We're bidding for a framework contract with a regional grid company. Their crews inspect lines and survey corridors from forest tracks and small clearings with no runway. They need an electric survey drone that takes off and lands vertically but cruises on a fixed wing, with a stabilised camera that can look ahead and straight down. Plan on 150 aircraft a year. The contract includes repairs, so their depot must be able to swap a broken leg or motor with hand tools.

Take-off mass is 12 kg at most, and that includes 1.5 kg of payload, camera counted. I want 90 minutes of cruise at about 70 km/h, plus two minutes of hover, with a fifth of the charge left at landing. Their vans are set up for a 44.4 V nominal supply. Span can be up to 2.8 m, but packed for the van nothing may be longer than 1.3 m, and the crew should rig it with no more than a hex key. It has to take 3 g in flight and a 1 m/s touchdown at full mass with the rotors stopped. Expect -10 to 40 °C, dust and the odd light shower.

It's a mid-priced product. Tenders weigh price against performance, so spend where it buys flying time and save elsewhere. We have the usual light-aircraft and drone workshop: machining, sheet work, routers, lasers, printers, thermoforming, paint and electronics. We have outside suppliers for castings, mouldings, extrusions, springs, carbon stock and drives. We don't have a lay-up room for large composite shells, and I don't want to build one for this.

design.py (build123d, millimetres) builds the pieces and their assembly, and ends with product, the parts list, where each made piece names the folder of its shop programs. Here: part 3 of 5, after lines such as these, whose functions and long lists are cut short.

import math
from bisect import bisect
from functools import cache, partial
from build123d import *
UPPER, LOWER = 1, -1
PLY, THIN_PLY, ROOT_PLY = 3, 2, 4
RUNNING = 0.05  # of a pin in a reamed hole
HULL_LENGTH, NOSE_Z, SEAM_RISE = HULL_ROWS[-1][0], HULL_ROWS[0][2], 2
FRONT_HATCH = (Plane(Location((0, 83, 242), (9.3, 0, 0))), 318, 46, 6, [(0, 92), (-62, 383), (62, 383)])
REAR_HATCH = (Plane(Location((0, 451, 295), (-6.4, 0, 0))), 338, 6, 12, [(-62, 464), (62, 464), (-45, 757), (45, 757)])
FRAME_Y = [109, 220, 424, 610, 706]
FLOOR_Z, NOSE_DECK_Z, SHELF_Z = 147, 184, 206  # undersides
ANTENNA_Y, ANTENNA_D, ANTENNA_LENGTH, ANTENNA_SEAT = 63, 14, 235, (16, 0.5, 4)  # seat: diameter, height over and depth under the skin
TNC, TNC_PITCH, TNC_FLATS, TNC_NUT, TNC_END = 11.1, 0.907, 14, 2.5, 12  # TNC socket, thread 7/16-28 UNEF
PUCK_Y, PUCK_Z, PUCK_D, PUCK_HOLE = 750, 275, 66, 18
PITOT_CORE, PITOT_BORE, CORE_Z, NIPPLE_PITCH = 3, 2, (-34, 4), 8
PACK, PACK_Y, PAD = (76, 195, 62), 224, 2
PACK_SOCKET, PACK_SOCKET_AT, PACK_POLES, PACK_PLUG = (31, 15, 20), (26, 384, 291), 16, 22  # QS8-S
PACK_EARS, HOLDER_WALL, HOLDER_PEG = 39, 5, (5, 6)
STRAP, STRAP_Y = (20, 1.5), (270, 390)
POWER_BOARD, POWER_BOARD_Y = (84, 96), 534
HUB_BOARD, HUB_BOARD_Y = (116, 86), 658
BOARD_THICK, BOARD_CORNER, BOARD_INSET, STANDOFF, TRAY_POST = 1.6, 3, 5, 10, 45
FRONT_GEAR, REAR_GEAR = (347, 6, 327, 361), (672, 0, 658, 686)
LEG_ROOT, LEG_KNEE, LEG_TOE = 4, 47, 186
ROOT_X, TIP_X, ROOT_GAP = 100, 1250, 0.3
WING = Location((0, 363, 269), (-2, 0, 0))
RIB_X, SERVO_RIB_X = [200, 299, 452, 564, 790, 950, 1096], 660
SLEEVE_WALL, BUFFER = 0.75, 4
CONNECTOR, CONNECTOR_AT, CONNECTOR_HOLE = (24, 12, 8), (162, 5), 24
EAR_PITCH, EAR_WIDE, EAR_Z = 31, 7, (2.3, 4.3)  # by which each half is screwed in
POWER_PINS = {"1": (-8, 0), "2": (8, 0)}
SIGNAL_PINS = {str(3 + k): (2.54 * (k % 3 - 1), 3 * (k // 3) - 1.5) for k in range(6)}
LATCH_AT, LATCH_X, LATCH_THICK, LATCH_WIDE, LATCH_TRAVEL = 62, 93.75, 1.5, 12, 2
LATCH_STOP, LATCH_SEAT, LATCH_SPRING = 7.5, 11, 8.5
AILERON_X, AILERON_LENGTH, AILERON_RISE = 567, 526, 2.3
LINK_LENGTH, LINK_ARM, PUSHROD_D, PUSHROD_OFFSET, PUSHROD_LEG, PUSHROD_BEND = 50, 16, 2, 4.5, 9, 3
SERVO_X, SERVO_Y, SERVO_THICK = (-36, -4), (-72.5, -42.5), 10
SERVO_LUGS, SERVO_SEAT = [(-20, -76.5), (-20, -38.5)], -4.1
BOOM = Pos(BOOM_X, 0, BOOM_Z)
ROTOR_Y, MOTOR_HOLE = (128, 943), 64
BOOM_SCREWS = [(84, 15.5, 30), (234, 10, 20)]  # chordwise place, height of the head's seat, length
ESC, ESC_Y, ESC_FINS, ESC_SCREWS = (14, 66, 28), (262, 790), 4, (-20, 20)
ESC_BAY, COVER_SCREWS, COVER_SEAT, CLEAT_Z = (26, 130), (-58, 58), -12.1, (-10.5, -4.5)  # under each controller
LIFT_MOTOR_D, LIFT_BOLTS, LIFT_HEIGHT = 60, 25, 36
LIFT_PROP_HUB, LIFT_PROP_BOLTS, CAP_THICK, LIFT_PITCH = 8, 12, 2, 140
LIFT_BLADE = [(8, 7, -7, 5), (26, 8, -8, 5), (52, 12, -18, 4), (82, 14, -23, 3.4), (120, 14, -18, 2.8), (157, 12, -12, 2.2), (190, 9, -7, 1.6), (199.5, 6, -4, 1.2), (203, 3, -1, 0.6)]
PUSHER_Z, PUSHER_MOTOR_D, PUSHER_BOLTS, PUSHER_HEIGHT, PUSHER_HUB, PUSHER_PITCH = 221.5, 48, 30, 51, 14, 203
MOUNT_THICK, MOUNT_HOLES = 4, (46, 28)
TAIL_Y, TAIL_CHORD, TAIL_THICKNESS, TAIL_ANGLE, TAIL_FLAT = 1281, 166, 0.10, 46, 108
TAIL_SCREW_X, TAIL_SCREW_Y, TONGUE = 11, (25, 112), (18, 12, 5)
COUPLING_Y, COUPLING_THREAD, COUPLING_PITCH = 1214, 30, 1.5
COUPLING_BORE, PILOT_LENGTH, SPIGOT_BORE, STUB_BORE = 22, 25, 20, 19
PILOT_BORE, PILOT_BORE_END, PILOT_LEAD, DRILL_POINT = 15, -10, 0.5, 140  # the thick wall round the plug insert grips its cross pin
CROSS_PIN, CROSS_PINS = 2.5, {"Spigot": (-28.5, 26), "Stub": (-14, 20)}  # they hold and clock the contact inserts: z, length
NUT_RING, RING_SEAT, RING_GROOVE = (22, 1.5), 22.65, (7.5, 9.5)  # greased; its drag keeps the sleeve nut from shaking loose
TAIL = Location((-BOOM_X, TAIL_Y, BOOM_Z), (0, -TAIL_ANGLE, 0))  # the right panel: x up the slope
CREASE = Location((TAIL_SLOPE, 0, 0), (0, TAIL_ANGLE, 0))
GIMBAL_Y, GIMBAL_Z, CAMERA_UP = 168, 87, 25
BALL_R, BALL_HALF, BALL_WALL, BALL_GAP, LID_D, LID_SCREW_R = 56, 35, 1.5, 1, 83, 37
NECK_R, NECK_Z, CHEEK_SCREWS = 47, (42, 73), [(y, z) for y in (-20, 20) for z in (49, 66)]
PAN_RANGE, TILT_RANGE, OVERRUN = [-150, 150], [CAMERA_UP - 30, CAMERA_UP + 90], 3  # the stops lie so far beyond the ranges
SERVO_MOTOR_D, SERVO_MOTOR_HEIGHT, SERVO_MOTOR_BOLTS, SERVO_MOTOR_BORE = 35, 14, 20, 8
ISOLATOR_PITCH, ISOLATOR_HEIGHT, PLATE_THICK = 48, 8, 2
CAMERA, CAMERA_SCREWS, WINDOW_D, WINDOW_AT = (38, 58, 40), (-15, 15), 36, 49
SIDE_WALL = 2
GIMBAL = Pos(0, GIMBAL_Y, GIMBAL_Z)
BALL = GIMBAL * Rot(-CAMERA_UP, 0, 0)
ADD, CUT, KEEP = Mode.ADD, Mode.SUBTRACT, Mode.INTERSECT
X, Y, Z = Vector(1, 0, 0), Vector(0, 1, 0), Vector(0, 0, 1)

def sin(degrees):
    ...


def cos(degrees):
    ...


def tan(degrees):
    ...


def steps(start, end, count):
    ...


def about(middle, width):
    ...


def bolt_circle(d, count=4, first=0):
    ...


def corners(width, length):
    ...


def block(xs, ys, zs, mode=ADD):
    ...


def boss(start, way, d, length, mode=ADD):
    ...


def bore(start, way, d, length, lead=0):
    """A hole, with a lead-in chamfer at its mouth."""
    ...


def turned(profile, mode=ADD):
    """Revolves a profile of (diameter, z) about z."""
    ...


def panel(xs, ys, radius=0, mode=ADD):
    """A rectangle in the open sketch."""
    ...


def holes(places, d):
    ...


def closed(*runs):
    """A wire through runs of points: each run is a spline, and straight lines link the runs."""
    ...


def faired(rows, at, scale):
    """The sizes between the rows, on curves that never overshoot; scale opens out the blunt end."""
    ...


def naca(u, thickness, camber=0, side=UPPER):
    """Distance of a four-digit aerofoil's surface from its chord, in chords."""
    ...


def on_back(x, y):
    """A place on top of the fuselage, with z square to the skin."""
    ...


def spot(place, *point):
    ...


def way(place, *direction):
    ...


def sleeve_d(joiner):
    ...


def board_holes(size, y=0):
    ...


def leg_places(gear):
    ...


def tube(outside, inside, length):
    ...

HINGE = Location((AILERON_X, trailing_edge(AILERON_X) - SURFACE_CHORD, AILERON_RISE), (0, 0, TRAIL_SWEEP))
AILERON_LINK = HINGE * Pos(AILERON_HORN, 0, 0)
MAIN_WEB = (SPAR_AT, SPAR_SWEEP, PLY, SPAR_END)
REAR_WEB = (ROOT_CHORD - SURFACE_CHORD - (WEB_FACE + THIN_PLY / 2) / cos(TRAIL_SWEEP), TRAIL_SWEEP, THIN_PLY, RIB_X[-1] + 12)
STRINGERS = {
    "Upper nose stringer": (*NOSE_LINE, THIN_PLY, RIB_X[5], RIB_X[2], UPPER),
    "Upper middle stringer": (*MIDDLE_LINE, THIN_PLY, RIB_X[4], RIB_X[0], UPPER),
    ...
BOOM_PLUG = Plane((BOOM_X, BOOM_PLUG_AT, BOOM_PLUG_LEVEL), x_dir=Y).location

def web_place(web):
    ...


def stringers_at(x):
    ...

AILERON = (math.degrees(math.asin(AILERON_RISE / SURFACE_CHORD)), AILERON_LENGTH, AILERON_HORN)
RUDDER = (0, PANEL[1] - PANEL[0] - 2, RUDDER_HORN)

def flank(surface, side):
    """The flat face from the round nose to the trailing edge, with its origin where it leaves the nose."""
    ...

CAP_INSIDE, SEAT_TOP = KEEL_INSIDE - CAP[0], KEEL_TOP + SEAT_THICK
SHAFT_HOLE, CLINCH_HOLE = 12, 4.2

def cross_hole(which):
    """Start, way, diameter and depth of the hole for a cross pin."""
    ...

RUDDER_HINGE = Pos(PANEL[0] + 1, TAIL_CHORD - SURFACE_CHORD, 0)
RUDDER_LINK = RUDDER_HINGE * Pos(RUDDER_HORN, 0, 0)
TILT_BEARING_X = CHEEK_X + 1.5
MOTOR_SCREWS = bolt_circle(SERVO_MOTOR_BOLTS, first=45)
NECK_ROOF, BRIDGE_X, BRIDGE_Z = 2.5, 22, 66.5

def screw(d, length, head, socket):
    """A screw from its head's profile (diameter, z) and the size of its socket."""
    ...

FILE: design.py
def countersunk_screw(d, length):
    return screw(d, length, [(d, -0.62 * d), (2.24 * d, 0)], 0.62 * d)


def hex_nut(d, across, height):
    with BuildPart() as nut:
        with BuildSketch():
            RegularPolygon(across / 2, 6, major_radius=False)
            Circle(d / 2, mode=CUT)
        extrude(amount=height)
        turned([(0, 0), (across, 0), (1.2 * across, 0.075 * across), (1.2 * across, height - 0.075 * across), (across, height), (0, height)], KEEP)
    return nut.part


def lock_nut(d, across, height, overall):
    with BuildPart() as nut:
        add(hex_nut(d, across, height))
        turned([(d, height), (0.94 * across, height), (0.8 * across, overall), (d, overall)])
    return nut.part


POST_THREAD = 6


def make_tray_post():
    with BuildPart() as post:
        add(hex_nut(3, 5.5, TRAY_POST))
        boss((0, 0, -POST_THREAD), Z, 3, TRAY_POST)
        chamfer(post.edges().sort_by(Axis.Z)[0], 0.35)
    return post.part


def make_nut_ring():
    with BuildPart() as seal:
        Torus(sum(NUT_RING) / 2, NUT_RING[1] / 2)
    return seal.part


def insert(outside, d, length):
    with BuildPart() as piece:
        turned([(d, 0), (outside, 0), (outside, -length), (d, -length)])
    return piece.part


def make_seat_nut():
    with BuildPart() as nut:
        turned([(3, -0.9), (CLINCH_HOLE, -0.9), (CLINCH_HOLE, 0), (6.3, 0), (6.3, 1.5), (3, 1.5)])
    return nut.part


THUMB_LENGTH = 6


def make_thumb_screw():
    with BuildPart() as piece:
        turned([(0, -THUMB_LENGTH), (2.3, -THUMB_LENGTH), (3, 0.4 - THUMB_LENGTH), (3, 0), (12, 0), (12, 2.2), (11.4, 2.5), (0, 2.5)])
        with PolarLocations(6.3, 18):
            Cylinder(0.6, 6, mode=CUT)
    return piece.part


# Outrunners: diameter, base diameter and height, shaft, bearing, bell from and to, slots, poles, height of the hub
LIFT_MOTOR = dict(d=LIFT_MOTOR_D, base=(40, 6), shaft=5, bearing=11, bell=(9, 26), slots=24, poles=28, height=LIFT_HEIGHT)
PUSHER_MOTOR = dict(d=PUSHER_MOTOR_D, base=(PUSHER_MOTOR_D - 2, 7), shaft=8, bearing=16, bell=(8.5, 37), slots=12, poles=14, height=PUSHER_HEIGHT)
BEARING_WIDE, PUSHER_STUD = 5, 31


def bearing_levels(motor):
    return 2, motor["bell"][1] - 3 - BEARING_WIDE


def motor_base(motor, bolts, thread):
    low, high = bearing_levels(motor)
    with BuildPart() as base:
        boss((0, 0, 0), Z, *motor["base"])
        chamfer(base.edges().filter_by(GeomType.CIRCLE), 1)
        boss((0, 0, 0), Z, motor["bearing"] + 4, high + BEARING_WIDE)
        bore((0, 0, 0), Z, motor["bearing"] - 2, high)
        bore((0, 0, 0), Z, motor["bearing"], low + BEARING_WIDE)
        bore((0, 0, high), Z, motor["bearing"], BEARING_WIDE)
        for x, y in bolts:
            bore((x, y, 0), Z, thread, motor["base"][1])
    return base.part


def motor_bearing(motor):
    return tube(motor["bearing"], motor["shaft"] + 0.04, BEARING_WIDE)


def motor_winding(motor):
    tip, low, high = motor["d"] / 2 - 4.5, motor["bell"][0] + 2, motor["bell"][1] - 4
    with BuildPart() as core:
        with BuildSketch(Plane.XY.offset(low)):
            Circle(tip - 7)
            with PolarLocations(tip - 4, motor["slots"]):
                Rectangle(8, 5 * (tip - 7) / motor["slots"])
            Circle(motor["bearing"] / 2 + 2, mode=CUT)
        extrude(amount=high - low)
    return core.part


def motor_bell(motor):
    low, high = motor["bell"]
    with BuildPart() as bell:
        turned([(motor["d"] - 4, low), (motor["d"], low), (motor["d"], high - 1), (motor["d"] - 2, high), (motor["d"] - 9, high), (motor["d"] - 9, high - 2), (motor["d"] - 4, high - 2)])
        with BuildSketch(Plane.XY.offset(low + 1)):
            with PolarLocations(motor["d"] / 2 - 2.7, motor["poles"]):
                Rectangle(2.4, 2 * motor["d"] / motor["poles"])
        extrude(amount=high - low - 4)
    return bell.part


def motor_spider(motor):
    rim, level, shaft = motor["d"] - 9, motor["bell"][1], motor["shaft"]
    with BuildPart() as spider:
        turned([(0, 0.5), (shaft + 1.6, 0.5), (shaft + 1.6, 2), (shaft, 2), (shaft, level - 3), (shaft + 1.6, level - 3), (shaft + 1.6, level + 2), (22, level + 2), (rim, level - 2), (rim, level), (22, level + 7), (22, motor["height"]), (0, motor["height"])])
        with BuildSketch(Plane.XY.offset(level - 3)):
            Circle(rim / 2 - 2)
            Circle(12, mode=CUT)
            with PolarLocations(rim / 4, 6, 30):
                Rectangle(rim / 2, 5, mode=CUT)
        extrude(amount=12, mode=CUT)
    return spider.part


def make_lift_spider():
    with BuildPart() as spider:
        add(motor_spider(LIFT_MOTOR))
        boss((0, 0, LIFT_HEIGHT), Z, 4, LIFT_PROP_HUB + CAP_THICK)
        for x, y in bolt_circle(LIFT_PROP_BOLTS, 2):
            bore((x, y, LIFT_HEIGHT), -Z, 3, 8)
    return spider.part


def make_pusher_spider():
    with BuildPart() as spider:
        add(motor_spider(PUSHER_MOTOR))
        boss((0, 0, PUSHER_HEIGHT), Z, PUSHER_MOTOR["shaft"], PUSHER_STUD)
        chamfer(spider.edges().sort_by(Axis.Z)[-1], 1)
    return spider.part


def propeller(rows, pitch, hub, shaft, bolts=()):
    """Two blades that thrust toward +z when they turn anticlockwise about it."""
    def blade_section(radius, lead, trail, thick):
        twist = min(math.degrees(math.atan(pitch / (2 * math.pi * radius))), 0.7 * radius)
        chord = (lead - trail) / cos(twist)
        place = Pos(radius, lead, hub / 2 + lead * tan(twist)) * Rot(twist, 0, 0)
        upper, lower = ([spot(place, 0, -t * t * chord, side * (chord * naca(t * t, thick / chord, 0.03, side) + 0.15 * t)) for t in steps(0, 1, 6)] for side in (UPPER, LOWER))
        return closed(upper, lower[::-1])

    blade = Solid.make_loft([blade_section(r, *faired(rows, r, float)) for r in (rows[0][0] + (rows[-1][0] - rows[0][0]) * sin(a) for a in steps(0, 90, 13))])
    with BuildPart() as piece:
        with Locations(Rot(0, 0, 90)):
            boss((0, 0, 0), Z, 26, hub)
        with PolarLocations(0, 2):
            add(blade)
        bore((0, 0, 0), Z, shaft + 0.05, hub)
        for x, y in bolts:
            bore((x, y, 0), Z, 3.2, hub)
    return piece.part


@cache
def make_ccw_propeller():
    return propeller(LIFT_BLADE, LIFT_PITCH, LIFT_PROP_HUB, 4, bolt_circle(LIFT_PROP_BOLTS, 2))


def make_servo_case():
    with BuildPart() as case:
        block(SERVO_X, SERVO_Y, about(0, SERVO_THICK))
        fillet(case.edges().filter_by(Axis.X), 1)
        for x, y in SERVO_LUGS:
            block(about(x, 8), about(y, 8.4), (-1, 1))
            bore((x, y, -1), Z, 2.4, 2)
        bore((SERVO_X[1], -LINK_LENGTH, 0), -X, 5.06, 6)
        block((SERVO_X[0], SERVO_X[0] + 5), about(sum(SERVO_Y) / 2, 8.2), about(0, 4.8), CUT)  # JST PH socket
    return case.part


def make_servo_arm():
    with BuildPart() as arm:
        with BuildSketch(Plane.YZ):
            Circle(4)
            Polygon((-4, 0), (-2.5, -LINK_ARM), (2.5, -LINK_ARM), (4, 0), align=None)
            with Locations((0, -LINK_ARM)):
                Circle(2.5)
            holes([(0, -LINK_ARM)], PUSHROD_D + RUNNING)
        extrude(amount=1, both=True)
        boss((0, 0, 0), -X, 7.5, -SERVO_X[1] - 0.2)
        boss((2, 0, 0), -X, 5, 7.9 - SERVO_X[1])
    return arm.part


def cased_unit(size, sockets=(), ribs=0):
    """An electronic unit standing on z = 0; sockets are (x, y, width) in its top."""
    with BuildPart() as case:
        with BuildSketch():
            RectangleRounded(size[0], size[1], 3)
        extrude(amount=size[2])
        chamfer(case.edges().group_by(Axis.Z)[-1], 0.8)
        for x, y, width in sockets:
            block(about(x, width), about(y, 4.6), (size[2] - 3.5, size[2]), CUT)
        for k in range(ribs):
            block(about(3 * k - 1.5 * (ribs - 1), 1.5), about(0, size[1] * 0.5), (size[2] - 2, size[2]), CUT)
    return case.part


def make_motor_controller():
    with BuildPart() as case:
        add(cased_unit(ESC[::-1]))
        for x in steps(-9, 9, 6):
            block(about(x, 1.8), about(0, ESC[1]), (ESC[0] - ESC_FINS, ESC[0]), CUT)
        for y in ESC_SCREWS:
            bore((0, y, 0), Z, 3, 5.5)
    return case.part


def gh_socket(x, y, pins):
    return x, y, 1.25 * pins + 1.8  # JST GH


AUTOPILOT_PORTS = {"pwm": (10, 31, 10), "power": (-12, 31, 6), "gps": (0, 20, 10), "rc": (-12, 6, 4), "telemetry": (-12, -31, 6), "air": (0, -31, 4), "can": (12, -31, 4)}
RADIO, RADIO_PORTS = (32, 56, 14), {"link": (0, 22, 6), "video": (0, -22, 2)}
GIMBAL_DRIVER, DRIVER_PORTS = (30, 50, 10), {"supply": (0, 19, 6), "head": (0, 0, 12), "video": (0, -19, 2)}
RECEIVER, RECEIVER_PORTS = (18, 40, 9), {"rc": (0, -13, 4)}
AIRSPEED, AIRSPEED_PORTS = (26, 18, 14), {"air": (0, 3, 4)}


def ported(size, ports, ribs=0):
    return cased_unit(size, [gh_socket(*port) for port in ports.values()], ribs)


def make_radio():
    with BuildPart() as radio:
        add(ported(RADIO, RADIO_PORTS, 8))
        boss((0, -RADIO[1] / 2, RADIO[2] / 2), -Y, 6.3, 3)  # SMA socket
    return radio.part


def make_airspeed_sensor():
    with BuildPart() as sensor:
        add(ported(AIRSPEED, AIRSPEED_PORTS))
        for x in (0, NIPPLE_PITCH):
            boss((x, -AIRSPEED[1] / 2, AIRSPEED[2] - 3), -Y, 3, 3)
    return sensor.part


def make_battery():
    with BuildPart() as pack:
        block(about(0, PACK[0]), (0, PACK[1]), (0, PACK[2]))
        fillet(pack.edges(), 4)
    return pack.part


def make_pack_socket():
    """A QS8-S socket with a flange; its mouth lies on z = 0."""
    length, width, depth = PACK_SOCKET
    with BuildPart() as socket:
        with BuildSketch():
            RectangleRounded(length, width, 3)
        extrude(amount=-depth)
        with BuildSketch(Plane.XY.offset(-depth / 2)):
            SlotCenterToCenter(PACK_EARS, 7)
            holes(bolt_circle(PACK_EARS, 2), 2.4)
        extrude(amount=2)
        extrude(pack_nose(0.1), 12, dir=-Z, mode=CUT)
        for x in about(0, PACK_POLES):
            boss((x, 0, -12), Z, 8, 10)
    return socket.part


def pack_nose(grow):
    """Round at one end and square at the other, so that it fits one way only."""
    with BuildSketch() as nose:
        Rectangle(PACK_SOCKET[0] - 4 + 2 * grow, PACK_SOCKET[1] - 4 + 2 * grow)
        fillet(nose.vertices().group_by(Axis.X)[-1], 4.5)
    return nose.face()


def make_pack_plug():
    """A resistor ring at the mouth of its plus contact meets first, and charges the capacitors without a spark."""
    with BuildPart() as plug:
        with BuildSketch():
            RectangleRounded(*PACK_SOCKET[:2], 3)
        extrude(amount=PACK_PLUG)
        extrude(pack_nose(0), 11.5, dir=-Z)
        for x in about(0, PACK_POLES):
            bore((x, 0, -11.5), Z, 8, 10, 0.5)
    return plug.part


def make_strap():
    zs = (-PLY, PAD + 2 * PACK[2])
    with BuildPart() as strap:
        with BuildSketch(Plane.XZ):
            panel(about(0, PACK[0] + 2 * STRAP[1]), (zs[0] - STRAP[1], zs[1] + STRAP[1]), STRAP[1])
            panel(about(0, PACK[0]), zs, mode=CUT)
        extrude(amount=STRAP[0] / 2, both=True)
    return strap.part


def make_puck():
    with BuildPart() as puck:
        boss((0, 0, 0), Z, PUCK_D, 14)
        fillet(puck.edges().sort_by(Axis.Z)[-1], 4)
        boss((0, -18, 14), Z, 8, 0.6)  # safety button
        block(about(0, gh_socket(0, 0, 10)[2]), about(0, 4.6), (0, 3.5), CUT)
    return puck.part


def make_antenna_socket():
    under_seat = -ANTENNA_SEAT[2]
    with BuildPart() as socket:
        boss((0, 0, under_seat), Z, TNC, TNC_END - under_seat)
        chamfer(socket.edges().sort_by(Axis.Z)[-1], 0.6)
        with BuildSketch(Plane.XY.offset(under_seat)):
            RegularPolygon(TNC_FLATS / 2, 6, major_radius=False, rotation=30)
        extrude(amount=-TNC_NUT)
        boss((0, 0, under_seat), -Z, 5, 10)
        bore((0, 0, TNC_END), -Z, 8.2, 5)
    return socket.part


PLUG_Z, FERRULE = (5, 27), (9, 10)


def make_antenna_plug():
    low, high = PLUG_Z
    with BuildPart() as plug:
        turned([(TNC, low), (14.5, low), (14.5, TNC_END + 4), (11, TNC_END + 6), (11, high), (0, high), (0, TNC_END), (TNC, TNC_END)])
        boss((0, 0, high), Z, *FERRULE)
    return plug.part


def make_antenna():
    with BuildPart() as rod:
        turned([(0, PLUG_Z[1]), (ANTENNA_D - 2, PLUG_Z[1]), (ANTENNA_D, PLUG_Z[1] + 3), (ANTENNA_D, ANTENNA_LENGTH), (0, ANTENNA_LENGTH)])
        fillet(rod.edges().filter_by(GeomType.CIRCLE).sort_by(Axis.Z)[-1], 2)
        bore((0, 0, PLUG_Z[1]), Z, FERRULE[0] + 0.1, FERRULE[1])
    return rod.part


def connector_ears(toward):
    with BuildSketch(Plane.XY.offset(toward * EAR_Z[0])) as ears:
        SlotCenterToCenter(EAR_PITCH, EAR_WIDE)
        holes(bolt_circle(EAR_PITCH, 2), 2.4)
    extrude(ears.sketch, EAR_Z[1] - EAR_Z[0], dir=Z * toward)


def make_airframe_socket():
    """Its contacts float 0.4 each way in the housing."""
    with BuildPart() as socket:
        block(about(0, CONNECTOR[0]), about(0, CONNECTOR[1]), (-CONNECTOR[2], 0))
        connector_ears(-1)
        for pins, d in ((POWER_PINS, 4.1), (SIGNAL_PINS, 1.1)):
            for x, y in pins.values():
                bore((x, y, 0), -Z, d, 6.5, 0.5)
    return socket.part


def make_airframe_plug():
    with BuildPart() as plug:
        block(about(0, CONNECTOR[0]), about(0, CONNECTOR[1]), (ROOT_GAP, CONNECTOR[2]))
        connector_ears(1)
        for pins, d, length in ((POWER_PINS, 4, 6), (SIGNAL_PINS, 1, 4)):
            for x, y in pins.values():
                boss((x, y, ROOT_GAP), -Z, d, length)
        chamfer(plug.edges().group_by(Axis.Z)[0], 0.8)
    return plug.part


TAIL_SOCKET_Z, TAIL_PLUG_Z = (-32, -19.3), (-19, -10.5)
TAIL_PINS = {"1": (-3, -3), "2": (0, 3.5), "3": (3, -3)}


def make_tail_socket():
    back, face = TAIL_SOCKET_Z
    with BuildPart() as socket:
        turned([(0, back), (SPIGOT_BORE - 0.2, back), (SPIGOT_BORE - 0.2, -PILOT_LENGTH - 0.5), (14, -PILOT_LENGTH - 0.5), (14, face), (0, face)])
        for x, y in TAIL_PINS.values():
            bore((x, y, face), -Z, 1.1, 4.5, 0.5)
        bore(cross_hole("Spigot")[0], X, CROSS_PIN + 0.2, COUPLING_THREAD)
    return socket.part


def make_tail_plug():
    with BuildPart() as plug:
        boss((0, 0, TAIL_PLUG_Z[0]), Z, PILOT_BORE - 0.2, TAIL_PLUG_Z[1] - TAIL_PLUG_Z[0])
        for x, y in TAIL_PINS.values():
            boss((x, y, TAIL_PLUG_Z[0]), -Z, 1, 4)
        bore(cross_hole("Stub")[0], X, CROSS_PIN + 0.2, COUPLING_THREAD)
    return plug.part


def make_gimbal_stator():
    """Stands on z = 0, with its driver and magnetic encoder inside."""
    with BuildPart() as stator:
        boss((0, 0, 0), Z, SERVO_MOTOR_D, SERVO_MOTOR_HEIGHT - 6.2)
        bore((0, 0, 0), Z, SERVO_MOTOR_BORE + 3.06, SERVO_MOTOR_HEIGHT)
        for x, y in MOTOR_SCREWS:
            bore((x, y, 0), Z, 2.5, 5)
    return stator.part


def make_gimbal_rotor():
    with BuildPart() as rotor:
        boss((0, 0, SERVO_MOTOR_HEIGHT), -Z, SERVO_MOTOR_D, 6)
        boss((0, 0, 0.5), Z, SERVO_MOTOR_BORE + 3, SERVO_MOTOR_HEIGHT - 1)
        bore((0, 0, 0), Z, SERVO_MOTOR_BORE, SERVO_MOTOR_HEIGHT)
        for x, y in MOTOR_SCREWS:
            bore((x, y, SERVO_MOTOR_HEIGHT), -Z, 2.5, 5)
    return rotor.part


ISOLATOR_THREAD = 3.6


def make_isolator():
    with BuildPart() as bobbin:
        turned([(3, 0), (10, 0), (10, 2), (8, ISOLATOR_HEIGHT / 2), (0, ISOLATOR_HEIGHT / 2), (0, ISOLATOR_THREAD), (3, ISOLATOR_THREAD)])
        mirror(about=Plane.XY.offset(ISOLATOR_HEIGHT / 2))
    return bobbin.part


def make_rod_keeper():
    with BuildPart() as keeper:
        with BuildSketch():
            Circle(3.25)
            with PolarLocations(1.2, 3):
                Rectangle(2.4, 0.7, mode=CUT)
            holes([(0, 0)], PUSHROD_D - 0.1)
        extrude(amount=0.25)
    return keeper.part


def make_stop_pin():
    with BuildPart() as pin:
        boss((0, 0, 0), Z, 2, 10)
        chamfer(pin.edges().filter_by(GeomType.CIRCLE), 0.2)
    return pin.part


def make_window():
    with BuildPart() as glass:
        boss((0, 0, 0), Z, WINDOW_D, 1.5)
    return glass.part


def make_camera():
    with BuildPart() as camera:
        Box(*CAMERA)
        chamfer(camera.edges().filter_by(Axis.Y), 2)
        boss((0, -CAMERA[1] / 2, 0), -Y, 31, 8)
        bore((0, -CAMERA[1] / 2 - 8, 0), Y, 24, 2, 1.5)
        for y in CAMERA_SCREWS:
            bore((0, y, -CAMERA[2] / 2), Z, 2.5, 5)
    return camera.part


# ======== Places ========
def facing(origin, z_dir, x_dir=None):
    return Plane(origin, x_dir=x_dir, z_dir=z_dir).location


def across(place, symmetric=X):
    """The same place on the other side, for a piece that is symmetric (or mirrored) along that axis of its own."""
    plane = Plane(place)
    origin, x_dir, z_dir = (Vector(-v.X, v.Y, v.Z) for v in (plane.origin, plane.x_dir, plane.z_dir))
    return facing(origin, -z_dir if symmetric == Z else z_dir, -x_dir if symmetric == X else x_dir)


def pair(*places, symmetric=X):
    """All places on the left, then all on the right."""
    others = [across(place, symmetric) for place in places]
    return [*places, *others] if places[0].position.X >= 0 else [*others, *places]


def linkages(place, symmetric=X):
    return pair(WING * AILERON_LINK * place, symmetric=symmetric) + pair(TAIL * RUDDER_LINK * place, symmetric=symmetric)


def copies(piece, places):
    return [place * piece for place in places]


def station(x, y=0, z=0):
    return WING * facing((x, y, z), X, Y)


def rib_places(x):
    return pair(station(x), symmetric=Z)


def frame_place(index):
    return Plane.XZ.offset(-FRAME_Y[index]).location


def sleeve_end(joiner):
    return RIB_X[joiner[4]] - THIN_PLY / 2


def sleeve(joiner, length):
    return tube(sleeve_d(joiner), joiner[2] + 0.1, length)


def joiner_tube(joiner):
    half = sleeve_end(joiner) - BUFFER
    return station(-half, *joiner[:2]) * tube(joiner[2], joiner[2] - 2 * joiner[3], 2 * half)


def cross_pins(which):
    z, length = CROSS_PINS[which]
    return copies(tube(CROSS_PIN, CROSS_PIN - 1, length), pair(COUPLING * facing((-length / 2, 0, z), X)))


FLIP = Rot(180, 0, 0)
FLOOR, NOSE_DECK, SHELF = FLOOR_Z + PLY, NOSE_DECK_Z + PLY, SHELF_Z + PLY
PACKS = [Pos(0, PACK_Y, FLOOR + PAD), Location((0, PACK_Y + PACK[1], FLOOR + PAD + PACK[2]), (0, 0, 180))]
PACK_SOCKETS = pair(facing(PACK_SOCKET_AT, -Y, X))
ROTORS = pair(*[BOOM * Pos(0, y, SEAT_TOP) for y in ROTOR_Y])
PROPS = [place * Pos(0, 0, LIFT_HEIGHT) for place in ROTORS]
LIFT_ESCS = [BOOM * facing((CAP_INSIDE, y, 3.5), -X, Z) for y in ESC_Y]
BOOM_COVERS = pair(*[BOOM * Pos(0, y, 0) for y in ESC_Y])
CLEATS = [place * Pos(0, y, 0) for place in BOOM_COVERS for y in COVER_SCREWS]
MOUNT = facing((0, HULL_LENGTH + 1, PUSHER_Z), Y, X)
PUSHER = MOUNT * Pos(0, 0, MOUNT_THICK)
PUSHER_CLAMP = PUSHER * Pos(0, 0, PUSHER_HEIGHT + PUSHER_HUB)
COUPLING = BOOM * facing((0, COUPLING_Y, 0), Y, X)
ROOT_CONNECTOR = station(ROOT_X, *CONNECTOR_AT)
BOOM_CONNECTOR = WING * BOOM_PLUG
CONNECTORS = pair(ROOT_CONNECTOR) + pair(BOOM_CONNECTOR)
LATCH = station(LATCH_X, LATCH_AT)
PITOT = facing((0, 0, NOSE_Z), -Y, X)
THUMBS = [on_back(*at).location for at in FRONT_HATCH[4] + REAR_HATCH[4]]
LEGS = leg_places(FRONT_GEAR) + leg_places(REAR_GEAR)
POSTS = [Pos(x, y, FLOOR) for x, y in board_holes(POWER_BOARD, POWER_BOARD_Y)] + [Pos(x, y, SHELF) for x, y in board_holes(HUB_BOARD, HUB_BOARD_Y)]
BOARD_SEATS = [place * Pos(0, 0, STANDOFF + BOARD_THICK) for place in POSTS]
TRAY = FLOOR + STANDOFF + BOARD_THICK + TRAY_POST + PLY
AUTOPILOT_AT, RECEIVER_AT = Pos(0, 541, TRAY + 2 * PAD), Pos(-34, 535, TRAY)
RADIO_AT, DRIVER_AT, AIRSPEED_AT = Pos(-47, 186, NOSE_DECK), Pos(47, 186, NOSE_DECK), Pos(0, 130, NOSE_DECK)
PAN_MOTOR = GIMBAL * Pos(0, 0, NECK_Z[1] + SERVO_MOTOR_HEIGHT) * FLIP
TILT_MOTOR = facing((BALL_HALF + SERVO_MOTOR_HEIGHT, 0, 0), -X, Y)
ISOLATORS = [Pos(x, GIMBAL_Y + y, NOSE_DECK_Z - ISOLATOR_HEIGHT) for x, y in corners(ISOLATOR_PITCH, ISOLATOR_PITCH)]
TAIL_SCREWS = [TAIL * CREASE * Pos(TAIL_FLAT - TAIL_SCREW_X, y, 0) for y in TAIL_SCREW_Y]
TILT_BEARING = GIMBAL * facing((-TILT_BEARING_X, 0, 0), -X)

GIMBAL_FLANGES = [
    PAN_MOTOR * Pos(0, 0, -PLATE_THICK) * FLIP,
    PAN_MOTOR * Pos(0, 0, SERVO_MOTOR_HEIGHT + NECK_ROOF),
    GIMBAL * TILT_MOTOR * Pos(0, 0, -2.5) * FLIP,
    BALL * TILT_MOTOR * Pos(0, 0, SERVO_MOTOR_HEIGHT + SIDE_WALL),
]
AILERONS = [WING * HINGE, across(WING * HINGE * Pos(AILERON_LENGTH, 0, 0))]
RUDDERS = [across(TAIL * RUDDER_HINGE * Pos(RUDDER[1], 0, 0)), TAIL * RUDDER_HINGE]
SIDES = {1: "Left", 2: "Right"}


# ======== Bill of pieces ========
PAINT, BLACK, CARBON, GLASS, ANODISED = "#d2d4d8 paint", "black plastic", "#17181a plastic", "#d8dcd0 plastic", "black anodised"
ALLOY, SPRING_ALLOY = "aluminium 6061-T6", "aluminium 7075-T6"
RIBS = [f"Rib {letter}" for letter in "ABCDEFG"] + ["Servo rib"]


def handed(*names):
    return [f"{side} {name}" for name in names for side in SIDES.values()]


def made(material, finish, *names):
    return {name: {"folder": name.lower().replace(" ", "_"), "material": material, "finish": finish} for name in names}


def bought(what, finish, grams, *threads, **more):
    return {"bought": what, "finish": finish, "grams": grams, **({"threads": list(threads)} if threads else {}), **more}


def thread(d, zs, at=(0, 0), male=False):
    pitch = {2.5: 0.45, 3: 0.5, 4: 0.7, 5: 0.8, 8: 1.25, TNC: TNC_PITCH, COUPLING_THREAD: COUPLING_PITCH}[d]
    return {"male": male, "d": d, "pitch": pitch, "from": [*at, zs[0]], "to": [*at, zs[1]]}


def bill():
    lift, pusher = "brushless outrunner motor 5212, 250 rpm/V, 50 V 1100 W", "brushless outrunner motor 4120, 240 rpm/V, 50 V 1200 W"
    servo = "wing servo 30 x 10 x 32, metal gears, 6 V 6 W, 0.9 N m stall"
    gimbal_motor = "hollow-shaft gimbal motor 35 x 14 with driver and encoder, 12 V 6 W, CAN"
    antenna = "rod antenna 2.4 GHz 6 dBi with TNC plug, 14 x 235"
    pieces = {
        **made("ABS", PAINT, "Upper shell", "Lower shell", "Front hatch", "Rear hatch", "Boom top", "Boom bottom", *handed("upper skin", "lower skin")),
        **made("PA12", PAINT, "Nose plug", "Firewall", "Front gear block", "Rear gear block", "Boom cover", "Tail pod", "Gimbal neck", "Motor cheek", "Bearing cheek", "Camera ball"),
        **made("PA12", PAINT, *handed("root fairing", "saddle", "tail panel", "tail top", "wing servo cover", "tail servo cover")),
        **made("PA12", "#55585c plastic", "Front coaming", "Rear coaming", "Tube socket", "Cover cleat", "Hinge bracket", "Ball lid", *handed("hardpoint", "servo frame")),
        **made("PA12", "#55585c plastic", "Tube cup", "Plug mount", "Socket holder", "Controller hood", "Loom post", "Cheek liner"),
        **made("PA12", PAINT, "Antenna seat"),
        **made("PA12", "black paint", "Static port"),
        **made("PA12", BLACK, "Puck base", "Aileron horn", "Ruddervator horn"),
        **made("plywood", "birch", "Nose frame", "Battery frame", "Main frame", "Rear frame", "Tail frame", "Camera deck", "Battery tray", "Power floor"),
        **made("plywood", "birch", "Rear floor", "Hub shelf", "Avionics tray", "Wing bearer", "Main spar", "Rear web", "Root rib", "Boom keel", *RIBS, *STRINGERS),
        **made("ABS", PAINT, "Aileron", "Ruddervator"),
        **made(SPRING_ALLOY, PAINT, "Leg"),
        **made(SPRING_ALLOY, "aluminium", "Front leg plate", "Rear leg plate", "Boom dowel"),
        **made("brass C260", "brass", "Pitot core"),
        **made(ALLOY, ANODISED, "Coupling spigot", "Coupling stub", "Coupling nut", "Cross mount", "Seat block"),
        **made(ALLOY, "aluminium", "Pitot tube", "Prop cap", "Gimbal plate", "Tilt axle"),
        **made("aluminium 5052-H32", ANODISED, "Motor seat"),
        **made("stainless steel 304", "stainless steel", "Latch slide", "Latch spring", "Pushrod", "Aileron rod", "Ruddervator rod"),
        **made("stainless steel 303", "stainless steel", "Latch pin"),
        **made("foam", "dark grey foam", "Battery pad", "Damping pad", "Main buffer", "Rear buffer"),
        **made("FR4", "green", "Power board", "Hub board"),
        "Lift stator": bought(lift, ANODISED, 26, *[thread(3, (0, LIFT_MOTOR["base"][1]), at) for at in bolt_circle(LIFT_BOLTS, first=45)]),
        "Lift winding": bought(lift, "copper", 110),
        "Lift bearing": bought(lift, "steel", 2),
        "Lift bell": bought(lift, "black paint", 66),
        "Lift spider": bought(lift, "aluminium", 22, *[thread(3, (LIFT_HEIGHT, LIFT_HEIGHT - 8), at) for at in bolt_circle(LIFT_PROP_BOLTS, 2)]),
        "Pusher stator": bought(pusher, "aluminium", 38, *[thread(4, (0, PUSHER_MOTOR["base"][1]), at) for at in bolt_circle(PUSHER_BOLTS)]),
        "Pusher winding": bought(pusher, "copper", 125),
        "Pusher bearing": bought(pusher, "steel", 4),
        "Pusher bell": bought(pusher, "black paint", 95),
        "Pusher spider": bought(pusher, "aluminium", 46, thread(8, (PUSHER_HEIGHT + PUSHER_STUD, PUSHER_HEIGHT + PUSHER_HUB), male=True)),
        "CCW propeller": bought("carbon propeller 16 x 5.5, anticlockwise", "#26272b plastic", 30),
        "CW propeller": bought("carbon propeller 16 x 5.5, clockwise", "#26272b plastic", 30),
        "Pusher propeller": bought("wooden pusher propeller 15 x 8", "beech", 32),
        "Motor controller": bought("sealed brushless motor controller with heat sink, 60 V 60 A", "#2b3a55 paint", 55, *[thread(3, (0, 5.5), (0, y)) for y in ESC_SCREWS]),
        "Servo case": bought(servo, "#8c1d1d paint", 23, material="PA6-GF30"),
        "Servo arm": bought(servo, BLACK, 2),
        "Rod keeper": bought("spring steel push-on clip 2 x 6.5 x 0.25, three teeth", "blackened steel", 0.05, material="spring steel", flexible=True),
        **{name: bought("pultruded carbon strip 10 x 1 x 1029", CARBON, 16) for name in handed("upper strip")},
        **{name: bought("pultruded carbon strip 10 x 0.8 x 1029", CARBON, 12.7) for name in handed("lower strip")},
        **{name: bought("glass-fibre tape 12 x 0.25 x 860, laid in epoxy", GLASS, 4.4) for name in handed("hull tape")},
        **{name: bought("glass-fibre tape 12 x 0.25 x 910, laid in epoxy", GLASS, 4.7) for name in handed("boom tape")},
        **{name: bought("glass-fibre tape 12 x 0.25 x 1130, laid in epoxy", GLASS, 5.5) for name in handed("wing tape")},
        "Keel cap": bought("pultruded carbon strip 5 x 2 x 866", CARBON, 13.4),
        "Tail spar": bought("carbon tube 10 x 8 x 408", CARBON, 18),
        "Tail joiner": bought("carbon tube 8 x 6 x 192", CARBON, 6.5),
        "Main joiner": bought("carbon tube 25 x 22 x 894", CARBON, 150),
        "Rear joiner": bought("carbon tube 10 x 8 x 588", CARBON, 26),
        "Main centre sleeve": bought("carbon sleeve 26.5 x 25.1 x 200", CARBON, 17),
        "Rear centre sleeve": bought("carbon sleeve 11.5 x 10.1 x 200", CARBON, 7),
        "Main wing sleeve": bought("carbon sleeve 26.5 x 25.1 x 351, braided at 45 degrees", CARBON, 30),
        "Rear wing sleeve": bought("carbon sleeve 11.5 x 10.1 x 198", CARBON, 7),
        "Tail tube": bought("carbon tube 25 x 23 x 286", CARBON, 33),
        "Airframe socket": bought("flanged blind-mate socket, 2 x 60 A and 6 x 7.5 A floating contacts, 60 V", BLACK, 6, material="PBT-GF30"),
        "Airframe plug": bought("flanged blind-mate plug, 2 x 60 A and 6 x 7.5 A contacts, 60 V", BLACK, 6, material="PBT-GF30"),
        "Tail socket": bought("round socket insert, 3 x 7.5 A contacts", BLACK, 3.5, material="PBT-GF30"),
        "Tail plug": bought("round plug insert, 3 x 7.5 A contacts", BLACK, 3.5, material="PBT-GF30"),
        "Battery": bought("lithium-ion battery pack 6S 22.2 V 22 Ah with fuse, protection board and thermistor", "#27407a plastic", 1960),
        "Pack socket": bought("QS8-S flanged socket, 500 V 110 A, 180 A for a minute", BLACK, 17, material="PA6"),
        "Pack plug": bought("QS8-S anti-spark plug with pre-charge resistor, 500 V 110 A, 180 A for a minute", BLACK, 19, material="PA6"),
        "Strap": bought("hook-and-loop strap 20 x 500", "black fabric", 9, material="fabric"),
        "Autopilot": bought("autopilot with inertial sensors and barometer, 5 V 2.5 W", "#d9dadc plastic", 50),
        "Radio": bought("data and video radio, 12 V 5 W", ANODISED, 45),
        "Receiver": bought("control receiver, 5 V 0.5 W", BLACK, 10),
        "Airspeed sensor": bought("differential pressure sensor, I2C, 5 V", BLACK, 6),
        "Gimbal driver": bought("gimbal controller with current-limited outputs, 12 V 1 W", BLACK, 18),
        "Puck": bought("satellite receiver with compass and safety button, 5 V 0.5 W", BLACK, 48),
        "Antenna": bought(antenna, BLACK, 26),
        "Antenna plug": bought(antenna, "nickel", 14, thread(TNC, (PLUG_Z[0], TNC_END))),
        "Antenna socket": bought("TNC bulkhead socket with SMA lead", "nickel", 12, thread(TNC, (TNC_END, -1), male=True)),
        "Antenna nut": bought("thin brass nut 7/16-28 UNEF", "nickel", 1.5, thread(TNC, (0, TNC_NUT))),
        "Latch washer": bought("large washer ISO 7093 M4, 12 x 4.3 x 1", "stainless steel", 0.8),
        **{f"{which} pin": bought(f"spring pin ISO 8752 {CROSS_PIN} x {length}", "stainless steel", 0.6, material="stainless spring steel 301") for which, (_, length) in CROSS_PINS.items()},
        "Gimbal stator": bought(gimbal_motor, ANODISED, 30, *[thread(2.5, (0, 5), at) for at in MOTOR_SCREWS]),
        "Gimbal rotor": bought(gimbal_motor, ANODISED, 20, *[thread(2.5, (SERVO_MOTOR_HEIGHT, SERVO_MOTOR_HEIGHT - 5), at) for at in MOTOR_SCREWS]),
        "Isolator": bought("rubber bobbin mount 10 x 8, M3 both ends", "black rubber", 1.5, thread(3, (0, ISOLATOR_THREAD)), thread(3, (ISOLATOR_HEIGHT, ISOLATOR_HEIGHT - ISOLATOR_THREAD))),
        "Camera": bought("10x zoom block camera with inertial sensor, 12 V 3 W", "dark grey paint", 135, *[thread(2.5, (-CAMERA[2] / 2, 5 - CAMERA[2] / 2), (0, y)) for y in CAMERA_SCREWS]),
        "Window": bought("coated glass disc 36 x 1.5", "#39424f plastic", 4, material="glass"),
        "Tilt bearing inner": {"bought": "BEARING 6800"},
        "Tilt bearing outer": {"bought": "BEARING 6800"},
        "Standoff": bought("aluminium hexagon standoff M3 x 10", "aluminium", 0.5, thread(3, (0, STANDOFF))),
        "Tray post": bought("aluminium hexagon standoff M3 x 45, male and female", "aluminium", 3.2, thread(3, (0, -POST_THREAD), male=True), thread(3, (TRAY_POST, TRAY_POST - POST_THREAD))),
        "Bright thumb screw": bought("knurled thumb screw DIN 653 M3 x 6 with locking patch, aluminium", "white paint", 1, thread(3, (0, -THUMB_LENGTH), male=True)),
        "Black thumb screw": bought("knurled thumb screw DIN 653 M3 x 6 with locking patch, black aluminium", ANODISED, 1, thread(3, (0, -THUMB_LENGTH), male=True)),
        # The machine screws below go in with medium-strength thread locker, which is no piece
        "Long boom screw": {"bought": f"ISO7380 M5x{BOOM_SCREWS[0][2]}", "finish": "blackened steel"},
        "Short boom screw": {"bought": f"ISO7380 M5x{BOOM_SCREWS[1][2]}", "finish": "blackened steel"},
        "Tail screw": {"bought": "ISO7380 M3x8", "finish": "blackened steel"},
        **{name: {"bought": size} for name, size in {
            "M3 insert": "INSERT M3x4", "Leg screw": "ISO7380 M4x14", "Seat nut": "CLINCH M3", "Seat screw": "ISO7380 M3x16", "Hood screw": "ISO7380 M3x6",
            "Socket screw": "TAPPING 2.2x6.5", "Plug screw": "TAPPING 2.2x6.5", "Holder screw": "TAPPING 2.2x6.5", "Rim screw": "TAPPING 2.2x6.5",
            "Board screw": "ISO7380 M3x6", "Post screw": "ISO7380 M3x8", "Motor screw": "ISO7380 M3x8", "Prop screw": "ISO7380 M3x16",
            "Mount screw": "ISO7380 M3x8", "Pusher screw": "ISO10642 M4x10", "Prop washer": "ISO7089 M8", "Prop nut": "ISO7040 M8",
            "Latch nut": "ISO10511 M4", "Stop pin": "ISO2338 2x10", "Servo screw": "TAPPING 2.2x9.5",
            "Cheek screw": "TAPPING 2.2x9.5", "Lid screw": "TAPPING 2.2x6.5", "Gimbal screw": "ISO7045 M2.5x6",
            "Plate screw": "ISO7380 M3x5", "Deck screw": "ISO7380 M3x6", "Tray screw": "ISO7380 M3x8", "Cover screw": "TAPPING 2.2x6.5",
            "Nut ring": f"ORING {NUT_RING[0]}x{NUT_RING[1]}",
        }.items()},
    }
    pieces["Coupling spigot"]["threads"] = [thread(COUPLING_THREAD, (0, -14), male=True)]
    pieces["Coupling nut"]["threads"] = [thread(COUPLING_THREAD, (-14, -1))]
    return pieces


def named(name, *numbers):
    return [f"{name}-{n}" for n in numbers]


def batch(name, index, size):
    """The copies of a piece that belong to the index-th set of that size."""
    return named(name, *range((index - 1) * size + 1, index * size + 1))


# Control surfaces: name, piece, side, number of its linkage, the linkage's place, range with the trailing edge up positive
SURFACES = [
    (f"{SIDES[side].lower()} {piece.lower()}", piece, side, link, linkages(Location())[link - 1], travel)
    for piece, first, travel in (("Aileron", 0, [-28, 22]), ("Ruddervator", 2, [-20, 28]))
    for side, link in ((1, first + 1), (2, first + 2))
]
# Lift rotors: name, propeller, sense of rotation from above
LIFTS = [("left front rotor", "CW propeller-1", -1), ("left rear rotor", "CCW propeller-1", 1), ("right front rotor", "CCW propeller-2", 1), ("right rear rotor", "CW propeller-2", -1)]


def bodies():
    found = {"airframe": ["Lower shell-1"]}
    for k, (name, prop, _) in enumerate(LIFTS, 1):
        found[name] = [f"Lift bell-{k}", f"Lift spider-{k}", prop, f"Prop cap-{k}", *batch("Prop screw", k, 2)]
    found["pusher"] = ["Pusher bell-1", "Pusher spider-1", "Pusher propeller-1", "Prop washer-1", "Prop nut-1"]
    for name, piece, side, link, _, _ in SURFACES:
        found[name] = [f"{piece}-{side}", f"{piece} horn-{side}", f"{piece} rod-{side}"]
        found[f"{name} servo"] = [f"Servo arm-{link}"]
        found[f"{name} pushrod"] = [f"Pushrod-{link}", *named("Rod keeper", link, link + 4)]
    for k, side in SIDES.items():
        found[f"{side.lower()} latch"] = [f"Latch slide-{k}"]
    found["yoke"] = ["Gimbal rotor-1", "Gimbal neck-1", "Motor cheek-1", "Bearing cheek-1", "Gimbal stator-2", "Tilt bearing outer-1", *batch("Cheek screw", 1, 8), *batch("Gimbal screw", 2, 4), *batch("Gimbal screw", 3, 4)]
    found["yoke"] += batch("Cheek liner", 1, 2) + batch("Rim screw", 1, 12)
    found["ball"] = ["Gimbal rotor-2", "Camera ball-1", "Ball lid-1", "Tilt axle-1", "Camera-1", "Window-1", "Tilt bearing inner-1", *batch("Lid screw", 1, 2), *batch("Gimbal screw", 4, 4), *named("Gimbal screw", 17, 18)]
    return found


def joins():
    found = []

    def join(how, one, *others):
        found.extend([one, other, how] for other in others)

    frames = ["Nose frame-1", "Battery frame-1", "Main frame-1", "Rear frame-1", "Tail frame-1"]
    sleeves = ["Main centre sleeve-1", "Rear centre sleeve-1"]
    join("glue", "Lower shell-1", "Upper shell-1", *frames, "Front gear block-1", "Rear gear block-1", "Nose plug-1", "Firewall-1")
    join("glue", "Upper shell-1", "Main frame-1", "Front coaming-1", "Rear coaming-1", "Firewall-1", "Antenna seat-1", *handed("root fairing-1"))
    join("glue", "Lower shell-1", "Controller hood-1")
    for tape in handed("hull tape-1"):
        join("glue", tape, "Lower shell-1", "Upper shell-1")
    for plate, bay in (("Camera deck-1", 0), ("Battery tray-1", 1), ("Power floor-1", 2), ("Wing bearer-1", 2), ("Wing bearer-2", 2), ("Rear floor-1", 3), ("Hub shelf-1", 3)):
        join("glue", plate, *frames[bay : bay + 2])
    # Pads, avionics, puck and the lift motors' controllers are stuck on with double-sided tape, which peels off
    join("glue", "Avionics tray-1", "Damping pad-1", "Receiver-1")
    join("glue", "Damping pad-1", "Autopilot-1")
    join("glue", "Main frame-1", "Socket holder-1")
    join("glue", "Camera deck-1", "Radio-1", "Gimbal driver-1", "Airspeed sensor-1", "Loom post-1")
    join("glue", "Battery tray-1", "Battery pad-1", "Front gear block-1")
    join("glue", "Rear floor-1", "Rear gear block-1")
    join("glue", "Pitot tube-1", "Nose plug-1", "Pitot core-1")
    join("glue", "Upper shell-1", "Static port-1")
    join("glue", "Puck base-1", "Rear hatch-1", "Puck-1")
    join("glue", "Camera ball-1", "Window-1")
    join("glue", "Antenna-1", "Antenna plug-1")
    for strap in named("Strap", 1, 2):
        join("tie", strap, "Battery tray-1", "Battery-1", "Battery-2")  # closed by hook and loop
    # All inserts are knurled and melted in with a hot tip
    join("press", "Front coaming-1", *named("M3 insert", 1, 2, 3))
    join("press", "Rear coaming-1", *named("M3 insert", 4, 5, 6, 7))
    join("press", "Firewall-1", *named("M3 insert", 8, 9, 10, 11))
    join("press", "Left tail top-1", *named("M3 insert", 12, 13))
    join("glue", "Front gear block-1", "Front leg plate-1")
    join("glue", "Rear gear block-1", "Rear leg plate-1")
    join("glue", "Left tail top-1", "Tail joiner-1")
    for n in range(1, 5):
        join("press", f"Motor seat-{n}", *batch("Seat nut", n, 4))
    join("glue", "Bearing cheek-1", "Tilt bearing outer-1")
    join("glue", "Ball lid-1", "Tilt axle-1")
    for _, piece, side, link, _, _ in SURFACES:
        join("glue", f"{piece}-{side}", f"{piece} rod-{side}", f"{piece} horn-{side}")
        join("clamp", f"Pushrod-{link}", *named("Rod keeper", link, link + 4))
    for k, side in SIDES.items():
        ribs = [f"{name}-{k}" for name in ["Root rib", *RIBS]]
        keels, hardpoint, saddle, fairing = batch("Boom keel", k, 2), f"{side} hardpoint-1", f"{side} saddle-1", f"{side} root fairing-1"
        join("glue", f"Wing bearer-{k}", *sleeves)
        # Sleeves cure on their joiners, so that they line up
        join("glue", fairing, *sleeves, f"Stop pin-{k}")
        for half in (f"{side} upper", f"{side} lower"):
            join("glue", f"{half} skin-1", f"{half} strip-1", f"{side} wing tape-1", f"Rear web-{k}", hardpoint, *ribs)
            join("glue", f"Main spar-{k}", f"{half} strip-1")
        join("glue", f"{side} upper skin-1", f"{side} lower skin-1", f"{side} servo frame-1")
        for name, web in STRINGERS.items():
            crossed = [rib_copy for rib_copy, x in zip(ribs[1:], [*RIB_X, SERVO_RIB_X]) if web in stringers_at(x)]
            join("glue", f"{name}-{k}", f"{side} {'upper' if web[5] == UPPER else 'lower'} skin-1", *crossed)
        join("glue", f"{side} servo frame-1", f"Upper middle stringer-{k}", f"Upper aft stringer-{k}")
        join("glue", f"Main spar-{k}", hardpoint, *ribs)
        join("glue", f"Rear web-{k}", hardpoint, *ribs, *batch("Hinge bracket", k, 3))
        join("glue", f"Main wing sleeve-{k}", hardpoint, *ribs[:4])
        join("glue", f"Rear wing sleeve-{k}", *ribs[:3])
        join("glue", f"Rib C-{k}", f"Main buffer-{k}")
        join("glue", f"Rib B-{k}", f"Rear buffer-{k}")
        join("glue", ribs[0], f"Plug mount-{k}")
        join("glue", f"Boom bottom-{k}", f"Boom top-{k}", f"Tail tube-{k}", *keels)
        join("glue", f"Boom top-{k}", f"Tube socket-{k}", f"Tail tube-{k}")
        for tape in handed(f"boom tape-{k}"):
            join("glue", tape, f"Boom bottom-{k}", f"Boom top-{k}")
        for n in (2 * k - 1, 2 * k):
            lower, upper = batch("Keel cap", n, 2)
            join("glue", f"Boom keel-{n}", saddle, lower, upper, f"Tube socket-{k}", f"Tube cup-{k}", *batch("Seat block", n, 2))
            join("glue", lower, f"Tube cup-{k}", *batch("Cover cleat", k, 4))
            join("glue", upper, f"Tube cup-{k}", saddle)
        for controller in batch("Motor controller", k, 2):
            join("glue", controller, *batch("Keel cap", 2 * k - 1, 2))
        join("glue", saddle, *batch("Boom dowel", k, 2))
        join("glue", f"Tail tube-{k}", f"Tube socket-{k}", f"Tube cup-{k}", f"Coupling spigot-{k}")
        # Spigot and stub are bonded in a jig that holds their cross holes level
        join("press", f"Coupling spigot-{k}", f"Spigot pin-{k}")
        join("press", f"Coupling stub-{k}", f"Stub pin-{k}")
        join("glue", f"Coupling stub-{k}", f"Tail pod-{k}")
        join("glue", f"{side} tail panel-1", f"Tail pod-{k}", f"{side} tail top-1", *batch("Hinge bracket", k + 2, 3))
        join("glue", f"Tail spar-{k}", f"Tail pod-{k}", f"{side} tail panel-1", f"{side} tail top-1")
    return found


def hinge(name, on, moves, at, axis, travel=None):
    return {"name": name, "type": "hinge", "on": on, "moves": moves, "at": at, "axis": axis, **({"range": travel} if travel else {})}


def drive(joint, fixed, moving, rated, peak, speed):
    return {"joint": joint, "by": [fixed, moving], "rated": rated, "peak": peak, "speed": speed, "brake": False}


def mechanism():
    rpm = 6  # degrees a second
    joints, drives, loops, stops, springs = [], [], [], [], []
    for k, ((name, _, _), place) in enumerate(zip(LIFTS, ROTORS), 1):
        joints.append(hinge(name, "airframe", name, spot(place, 0, 0, 15), Z))
        drives.append(drive(name, f"Lift stator-{k}", f"Lift spider-{k}", 0.7, 1.2, 8000 * rpm))
    joints.append(hinge("pusher", "airframe", "pusher", spot(PUSHER, 0, 0, 18), Y))
    drives.append(drive("pusher", "Pusher stator-1", "Pusher spider-1", 0.6, 1.2, 8500 * rpm))
    for name, _, _, link, place, travel in SURFACES:
        axis, servo, pushrod = way(place, 1, 0, 0), f"{name} servo", f"{name} pushrod"
        joints.append(hinge(servo, "airframe", servo, spot(place, 0, -LINK_LENGTH, 0), axis, travel))
        joints.append(hinge(pushrod, servo, pushrod, spot(place, 0, -LINK_LENGTH, -LINK_ARM), axis))
        joints.append(hinge(name, "airframe", name, place.position, axis, travel))
        loops.append({"between": [pushrod, name], "at": spot(place, 0, 0, -LINK_ARM), "axis": axis})
        drives.append(drive(servo, f"Servo case-{link}", f"Servo arm-{link}", 0.3, 0.9, 400))
    joints.append(hinge("camera pan", "airframe", "yoke", PAN_MOTOR.position, Z, PAN_RANGE))
    joints.append(hinge("camera tilt", "yoke", "ball", GIMBAL.position, X, TILT_RANGE))
    drives += [drive(name, f"Gimbal stator-{k}", f"Gimbal rotor-{k}", 0.05, 0.12, 60) for k, name in enumerate(("camera pan", "camera tilt"), 1)]
    for (k, side), place in zip(SIDES.items(), pair(LATCH, symmetric=Z)):
        name = f"{side.lower()} latch"
        joints.append({"name": name, "type": "slide", "on": "airframe", "moves": name, "at": place.position, "axis": way(place, 0, 1, 0), "range": [0, LATCH_TRAVEL]})
        stops += [{"joint": name, "at": at, "between": [f"Latch slide-{k}", f"Stop pin-{k}"]} for at in (0, LATCH_TRAVEL)]
        springs.append({"copy": f"Latch spring-{k}", "from": ["airframe", spot(place, 0, LATCH_SEAT + LATCH_SPRING, 0)], "to": [name, spot(place, 0, LATCH_SEAT, 0)]})
    return {"joints": joints, "drives": drives, "loops": loops, "stops": stops, "springs": springs}


def flight_loads():
    """At 12 kg: full thrust of a front and a rear rotor, one wing at 3 g and the share of it beyond the joiner,
    the tail at full deflection, and a foot in a landing at 1 m/s with the rotors stopped."""
    loads = [("Motor seat-1", 49, Z), ("Motor seat-2", 49, Z), ("Left hardpoint-1", 177, Z), ("Rib E-1", 110, Z), ("Left tail top-1", 40, -Z)]
    foot = {"on": "Leg-3", "newtons": 260, "way": Z, "at": spot(LEGS[2], LEG_TOE - 10, 0, 0)}
    return [{"on": copy, "newtons": newtons, "way": along} for copy, newtons, along in loads] + [foot]


# ======== Order of assembly ========
def put(names, start=None, travel=40, **more):
    return {"put": [names] if isinstance(names, str) else names, **({} if start is None else {"from": start, "travel": travel}), **more}


def group(name, *group_steps):
    return {"group": name, "steps": list(group_steps)}


def sided(k, vector):
    """A point or direction of the left side, for side k."""
    v = Vector(vector)
    return v if k == 1 else Vector(-v.X, v.Y, v.Z)


def motor_parts(kind, k):
    return [f"{kind} {part}-{k}" for part in ("stator", "winding", "bell", "spider")] + batch(f"{kind} bearing", k, 2)


def surface_steps(link, cover):
    """The hinged surface as a group, and the steps that fit it with its servo and pushrod."""
    name, piece, k, _, place, _ = SURFACES[link - 1]
    aft, below = way(place, 0, 1, 0), way(place, 0, 0, -1)
    along = way(linkages(Location(), Z)[link - 1], 1, 0, 0)
    hinged = group(name, put(f"{piece}-{k}"), put(batch("Hinge bracket", link, 3), -aft), put(f"{piece} rod-{k}", along, 540), put(f"{piece} horn-{k}", way(place * flank(AILERON if link < 3 else RUDDER, LOWER), 0, 0, -1)))
    return hinged, [
        put([f"Servo case-{link}", f"Servo arm-{link}"], below),
        put(cover, below),
        put(named("Servo screw", link, link + 4), below),
        put(f"@{name}", aft, 60),
        put(f"Pushrod-{link}", along, 15),
        put(named("Rod keeper", link, link + 4), -along, 8),
    ]


def boom_groups(k):
    side, up, both = SIDES[k], way(WING, 0, 0, 1), (2 * k - 1, 2 * k)
    return [
        group(f"{side} pylon", put(f"{side} saddle-1"), put(batch("Boom dowel", k, 2), -up), put(f"Airframe socket-{k + 2}", up), put(batch("Socket screw", k + 2, 2), up)),
        *[group(f"girder {n}", put(f"Boom keel-{n}"), put(batch("Keel cap", n, 2), -out), put(batch("Seat block", n, 2), out)) for n, out in zip(both, (sided(k, X), sided(k, -X)))],
        group(f"{side} ladder", put(f"@girder {both[0]}"), put(f"Tube cup-{k}", sided(k, -X)), put(f"@girder {both[1]}", sided(k, -X))),
        *[group(f"lift motor {n}", put(f"Motor seat-{n}"), put(batch("Seat nut", n, 4), Z), put(motor_parts("Lift", n), Z), put(batch("Motor screw", n, 4), -Z)) for n in both],
        group(
            f"{side} boom",
            put(f"Boom bottom-{k}"),
            *[put(tape, path=[inboard * 5, Z * 30]) for tape, inboard in zip(handed(f"boom tape-{k}"), (-X, X))],
            put(f"@{side} ladder", Z),
            put(batch("Cover cleat", k, 4), Z),
            put(batch("Motor controller", k, 2), path=[sided(k, (-4, 0, 0)), [0, 0, -45]]),
            put(f"Tube socket-{k}", Z),
            put(f"Tail tube-{k}", Y, 200),
            put(f"Coupling spigot-{k}", Y),
            put(f"@{side} pylon", Z),
            put(f"Tail socket-{k}", Y),
            put(f"Spigot pin-{k}", X),
            put(f"Boom top-{k}", Z, 70),
            *[put(f"@lift motor {n}", Z) for n in both],
            put(batch("Seat screw", k, 8), -Z),
            put(batch("Boom cover", k, 2), -Z),
            put(batch("Cover screw", k, 4), -Z),
        ),
    ]


def wing_groups(k):
    side, up, out = SIDES[k], way(WING, 0, 0, 1), sided(k, X)
    aileron, fit_aileron = surface_steps(k, f"{side} wing servo cover-1")
    return [
        aileron,
        *boom_groups(k),
        group(
            f"{side} wing",
            put(f"Root rib-{k}"),
            put(f"Latch pin-{k}", -out),
            put(f"Latch washer-{k}", out),
            put(f"Latch nut-{k}", out),
            put(f"Plug mount-{k}", out),
            put(f"Airframe plug-{k}", -out),
            put(batch("Plug screw", k, 2), -out),
            put(f"Main spar-{k}", sided(k, way(WING * web_place(MAIN_WEB), 1, 0, 0))),
            put(f"Rear web-{k}", sided(k, way(WING * web_place(REAR_WEB), 1, 0, 0))),
            put([f"{name}-{k}" for name in RIBS], up),
            put([f"{side} hardpoint-1", f"Main buffer-{k}", f"Rear buffer-{k}"], up),
            put(f"{side} upper strip-1", up),
            put(f"{side} lower strip-1", -up),
            *[put(f"{name}-{k}", up * web[5]) for name, web in STRINGERS.items()],
            put(f"{side} servo frame-1", -up),
            put([f"Main wing sleeve-{k}", f"Rear wing sleeve-{k}"], -out, 370),
            put(f"Airframe plug-{k + 2}", -up),
            put(batch("Plug screw", k + 2, 2), -up),
            put(f"{side} wing tape-1", -Y),
            put(f"{side} lower skin-1", -up),
            put(f"{side} upper skin-1", up),
            *fit_aileron,
            put(f"@{side} boom", -up, 80),
            put([f"Long boom screw-{k}", f"Short boom screw-{k}"], up, 60),
        ),
    ]


def tail_groups(k):
    side, slope = SIDES[k], sided(3 - k, way(TAIL, 1, 0, 0))
    ruddervator, fit_ruddervator = surface_steps(k + 2, f"{side} tail servo cover-1")
    return [
        ruddervator,
        group(f"{side} coupling", put(f"Coupling stub-{k}"), put(f"Nut ring-{k}", Y, 60), put(f"Coupling nut-{k}", Y, 80)),
        group(f"{side} tail", put(f"{side} tail panel-1"), put(f"Tail spar-{k}", slope, 420), put(f"Tail pod-{k}", -slope), put(f"{side} tail top-1", slope), put(f"@{side} coupling", -Y),
              put(f"Tail plug-{k}", -Y), put(f"Stub pin-{k}", X, aside={f"Coupling nut-{k}": Y * 3}), *fit_ruddervator),
    ]
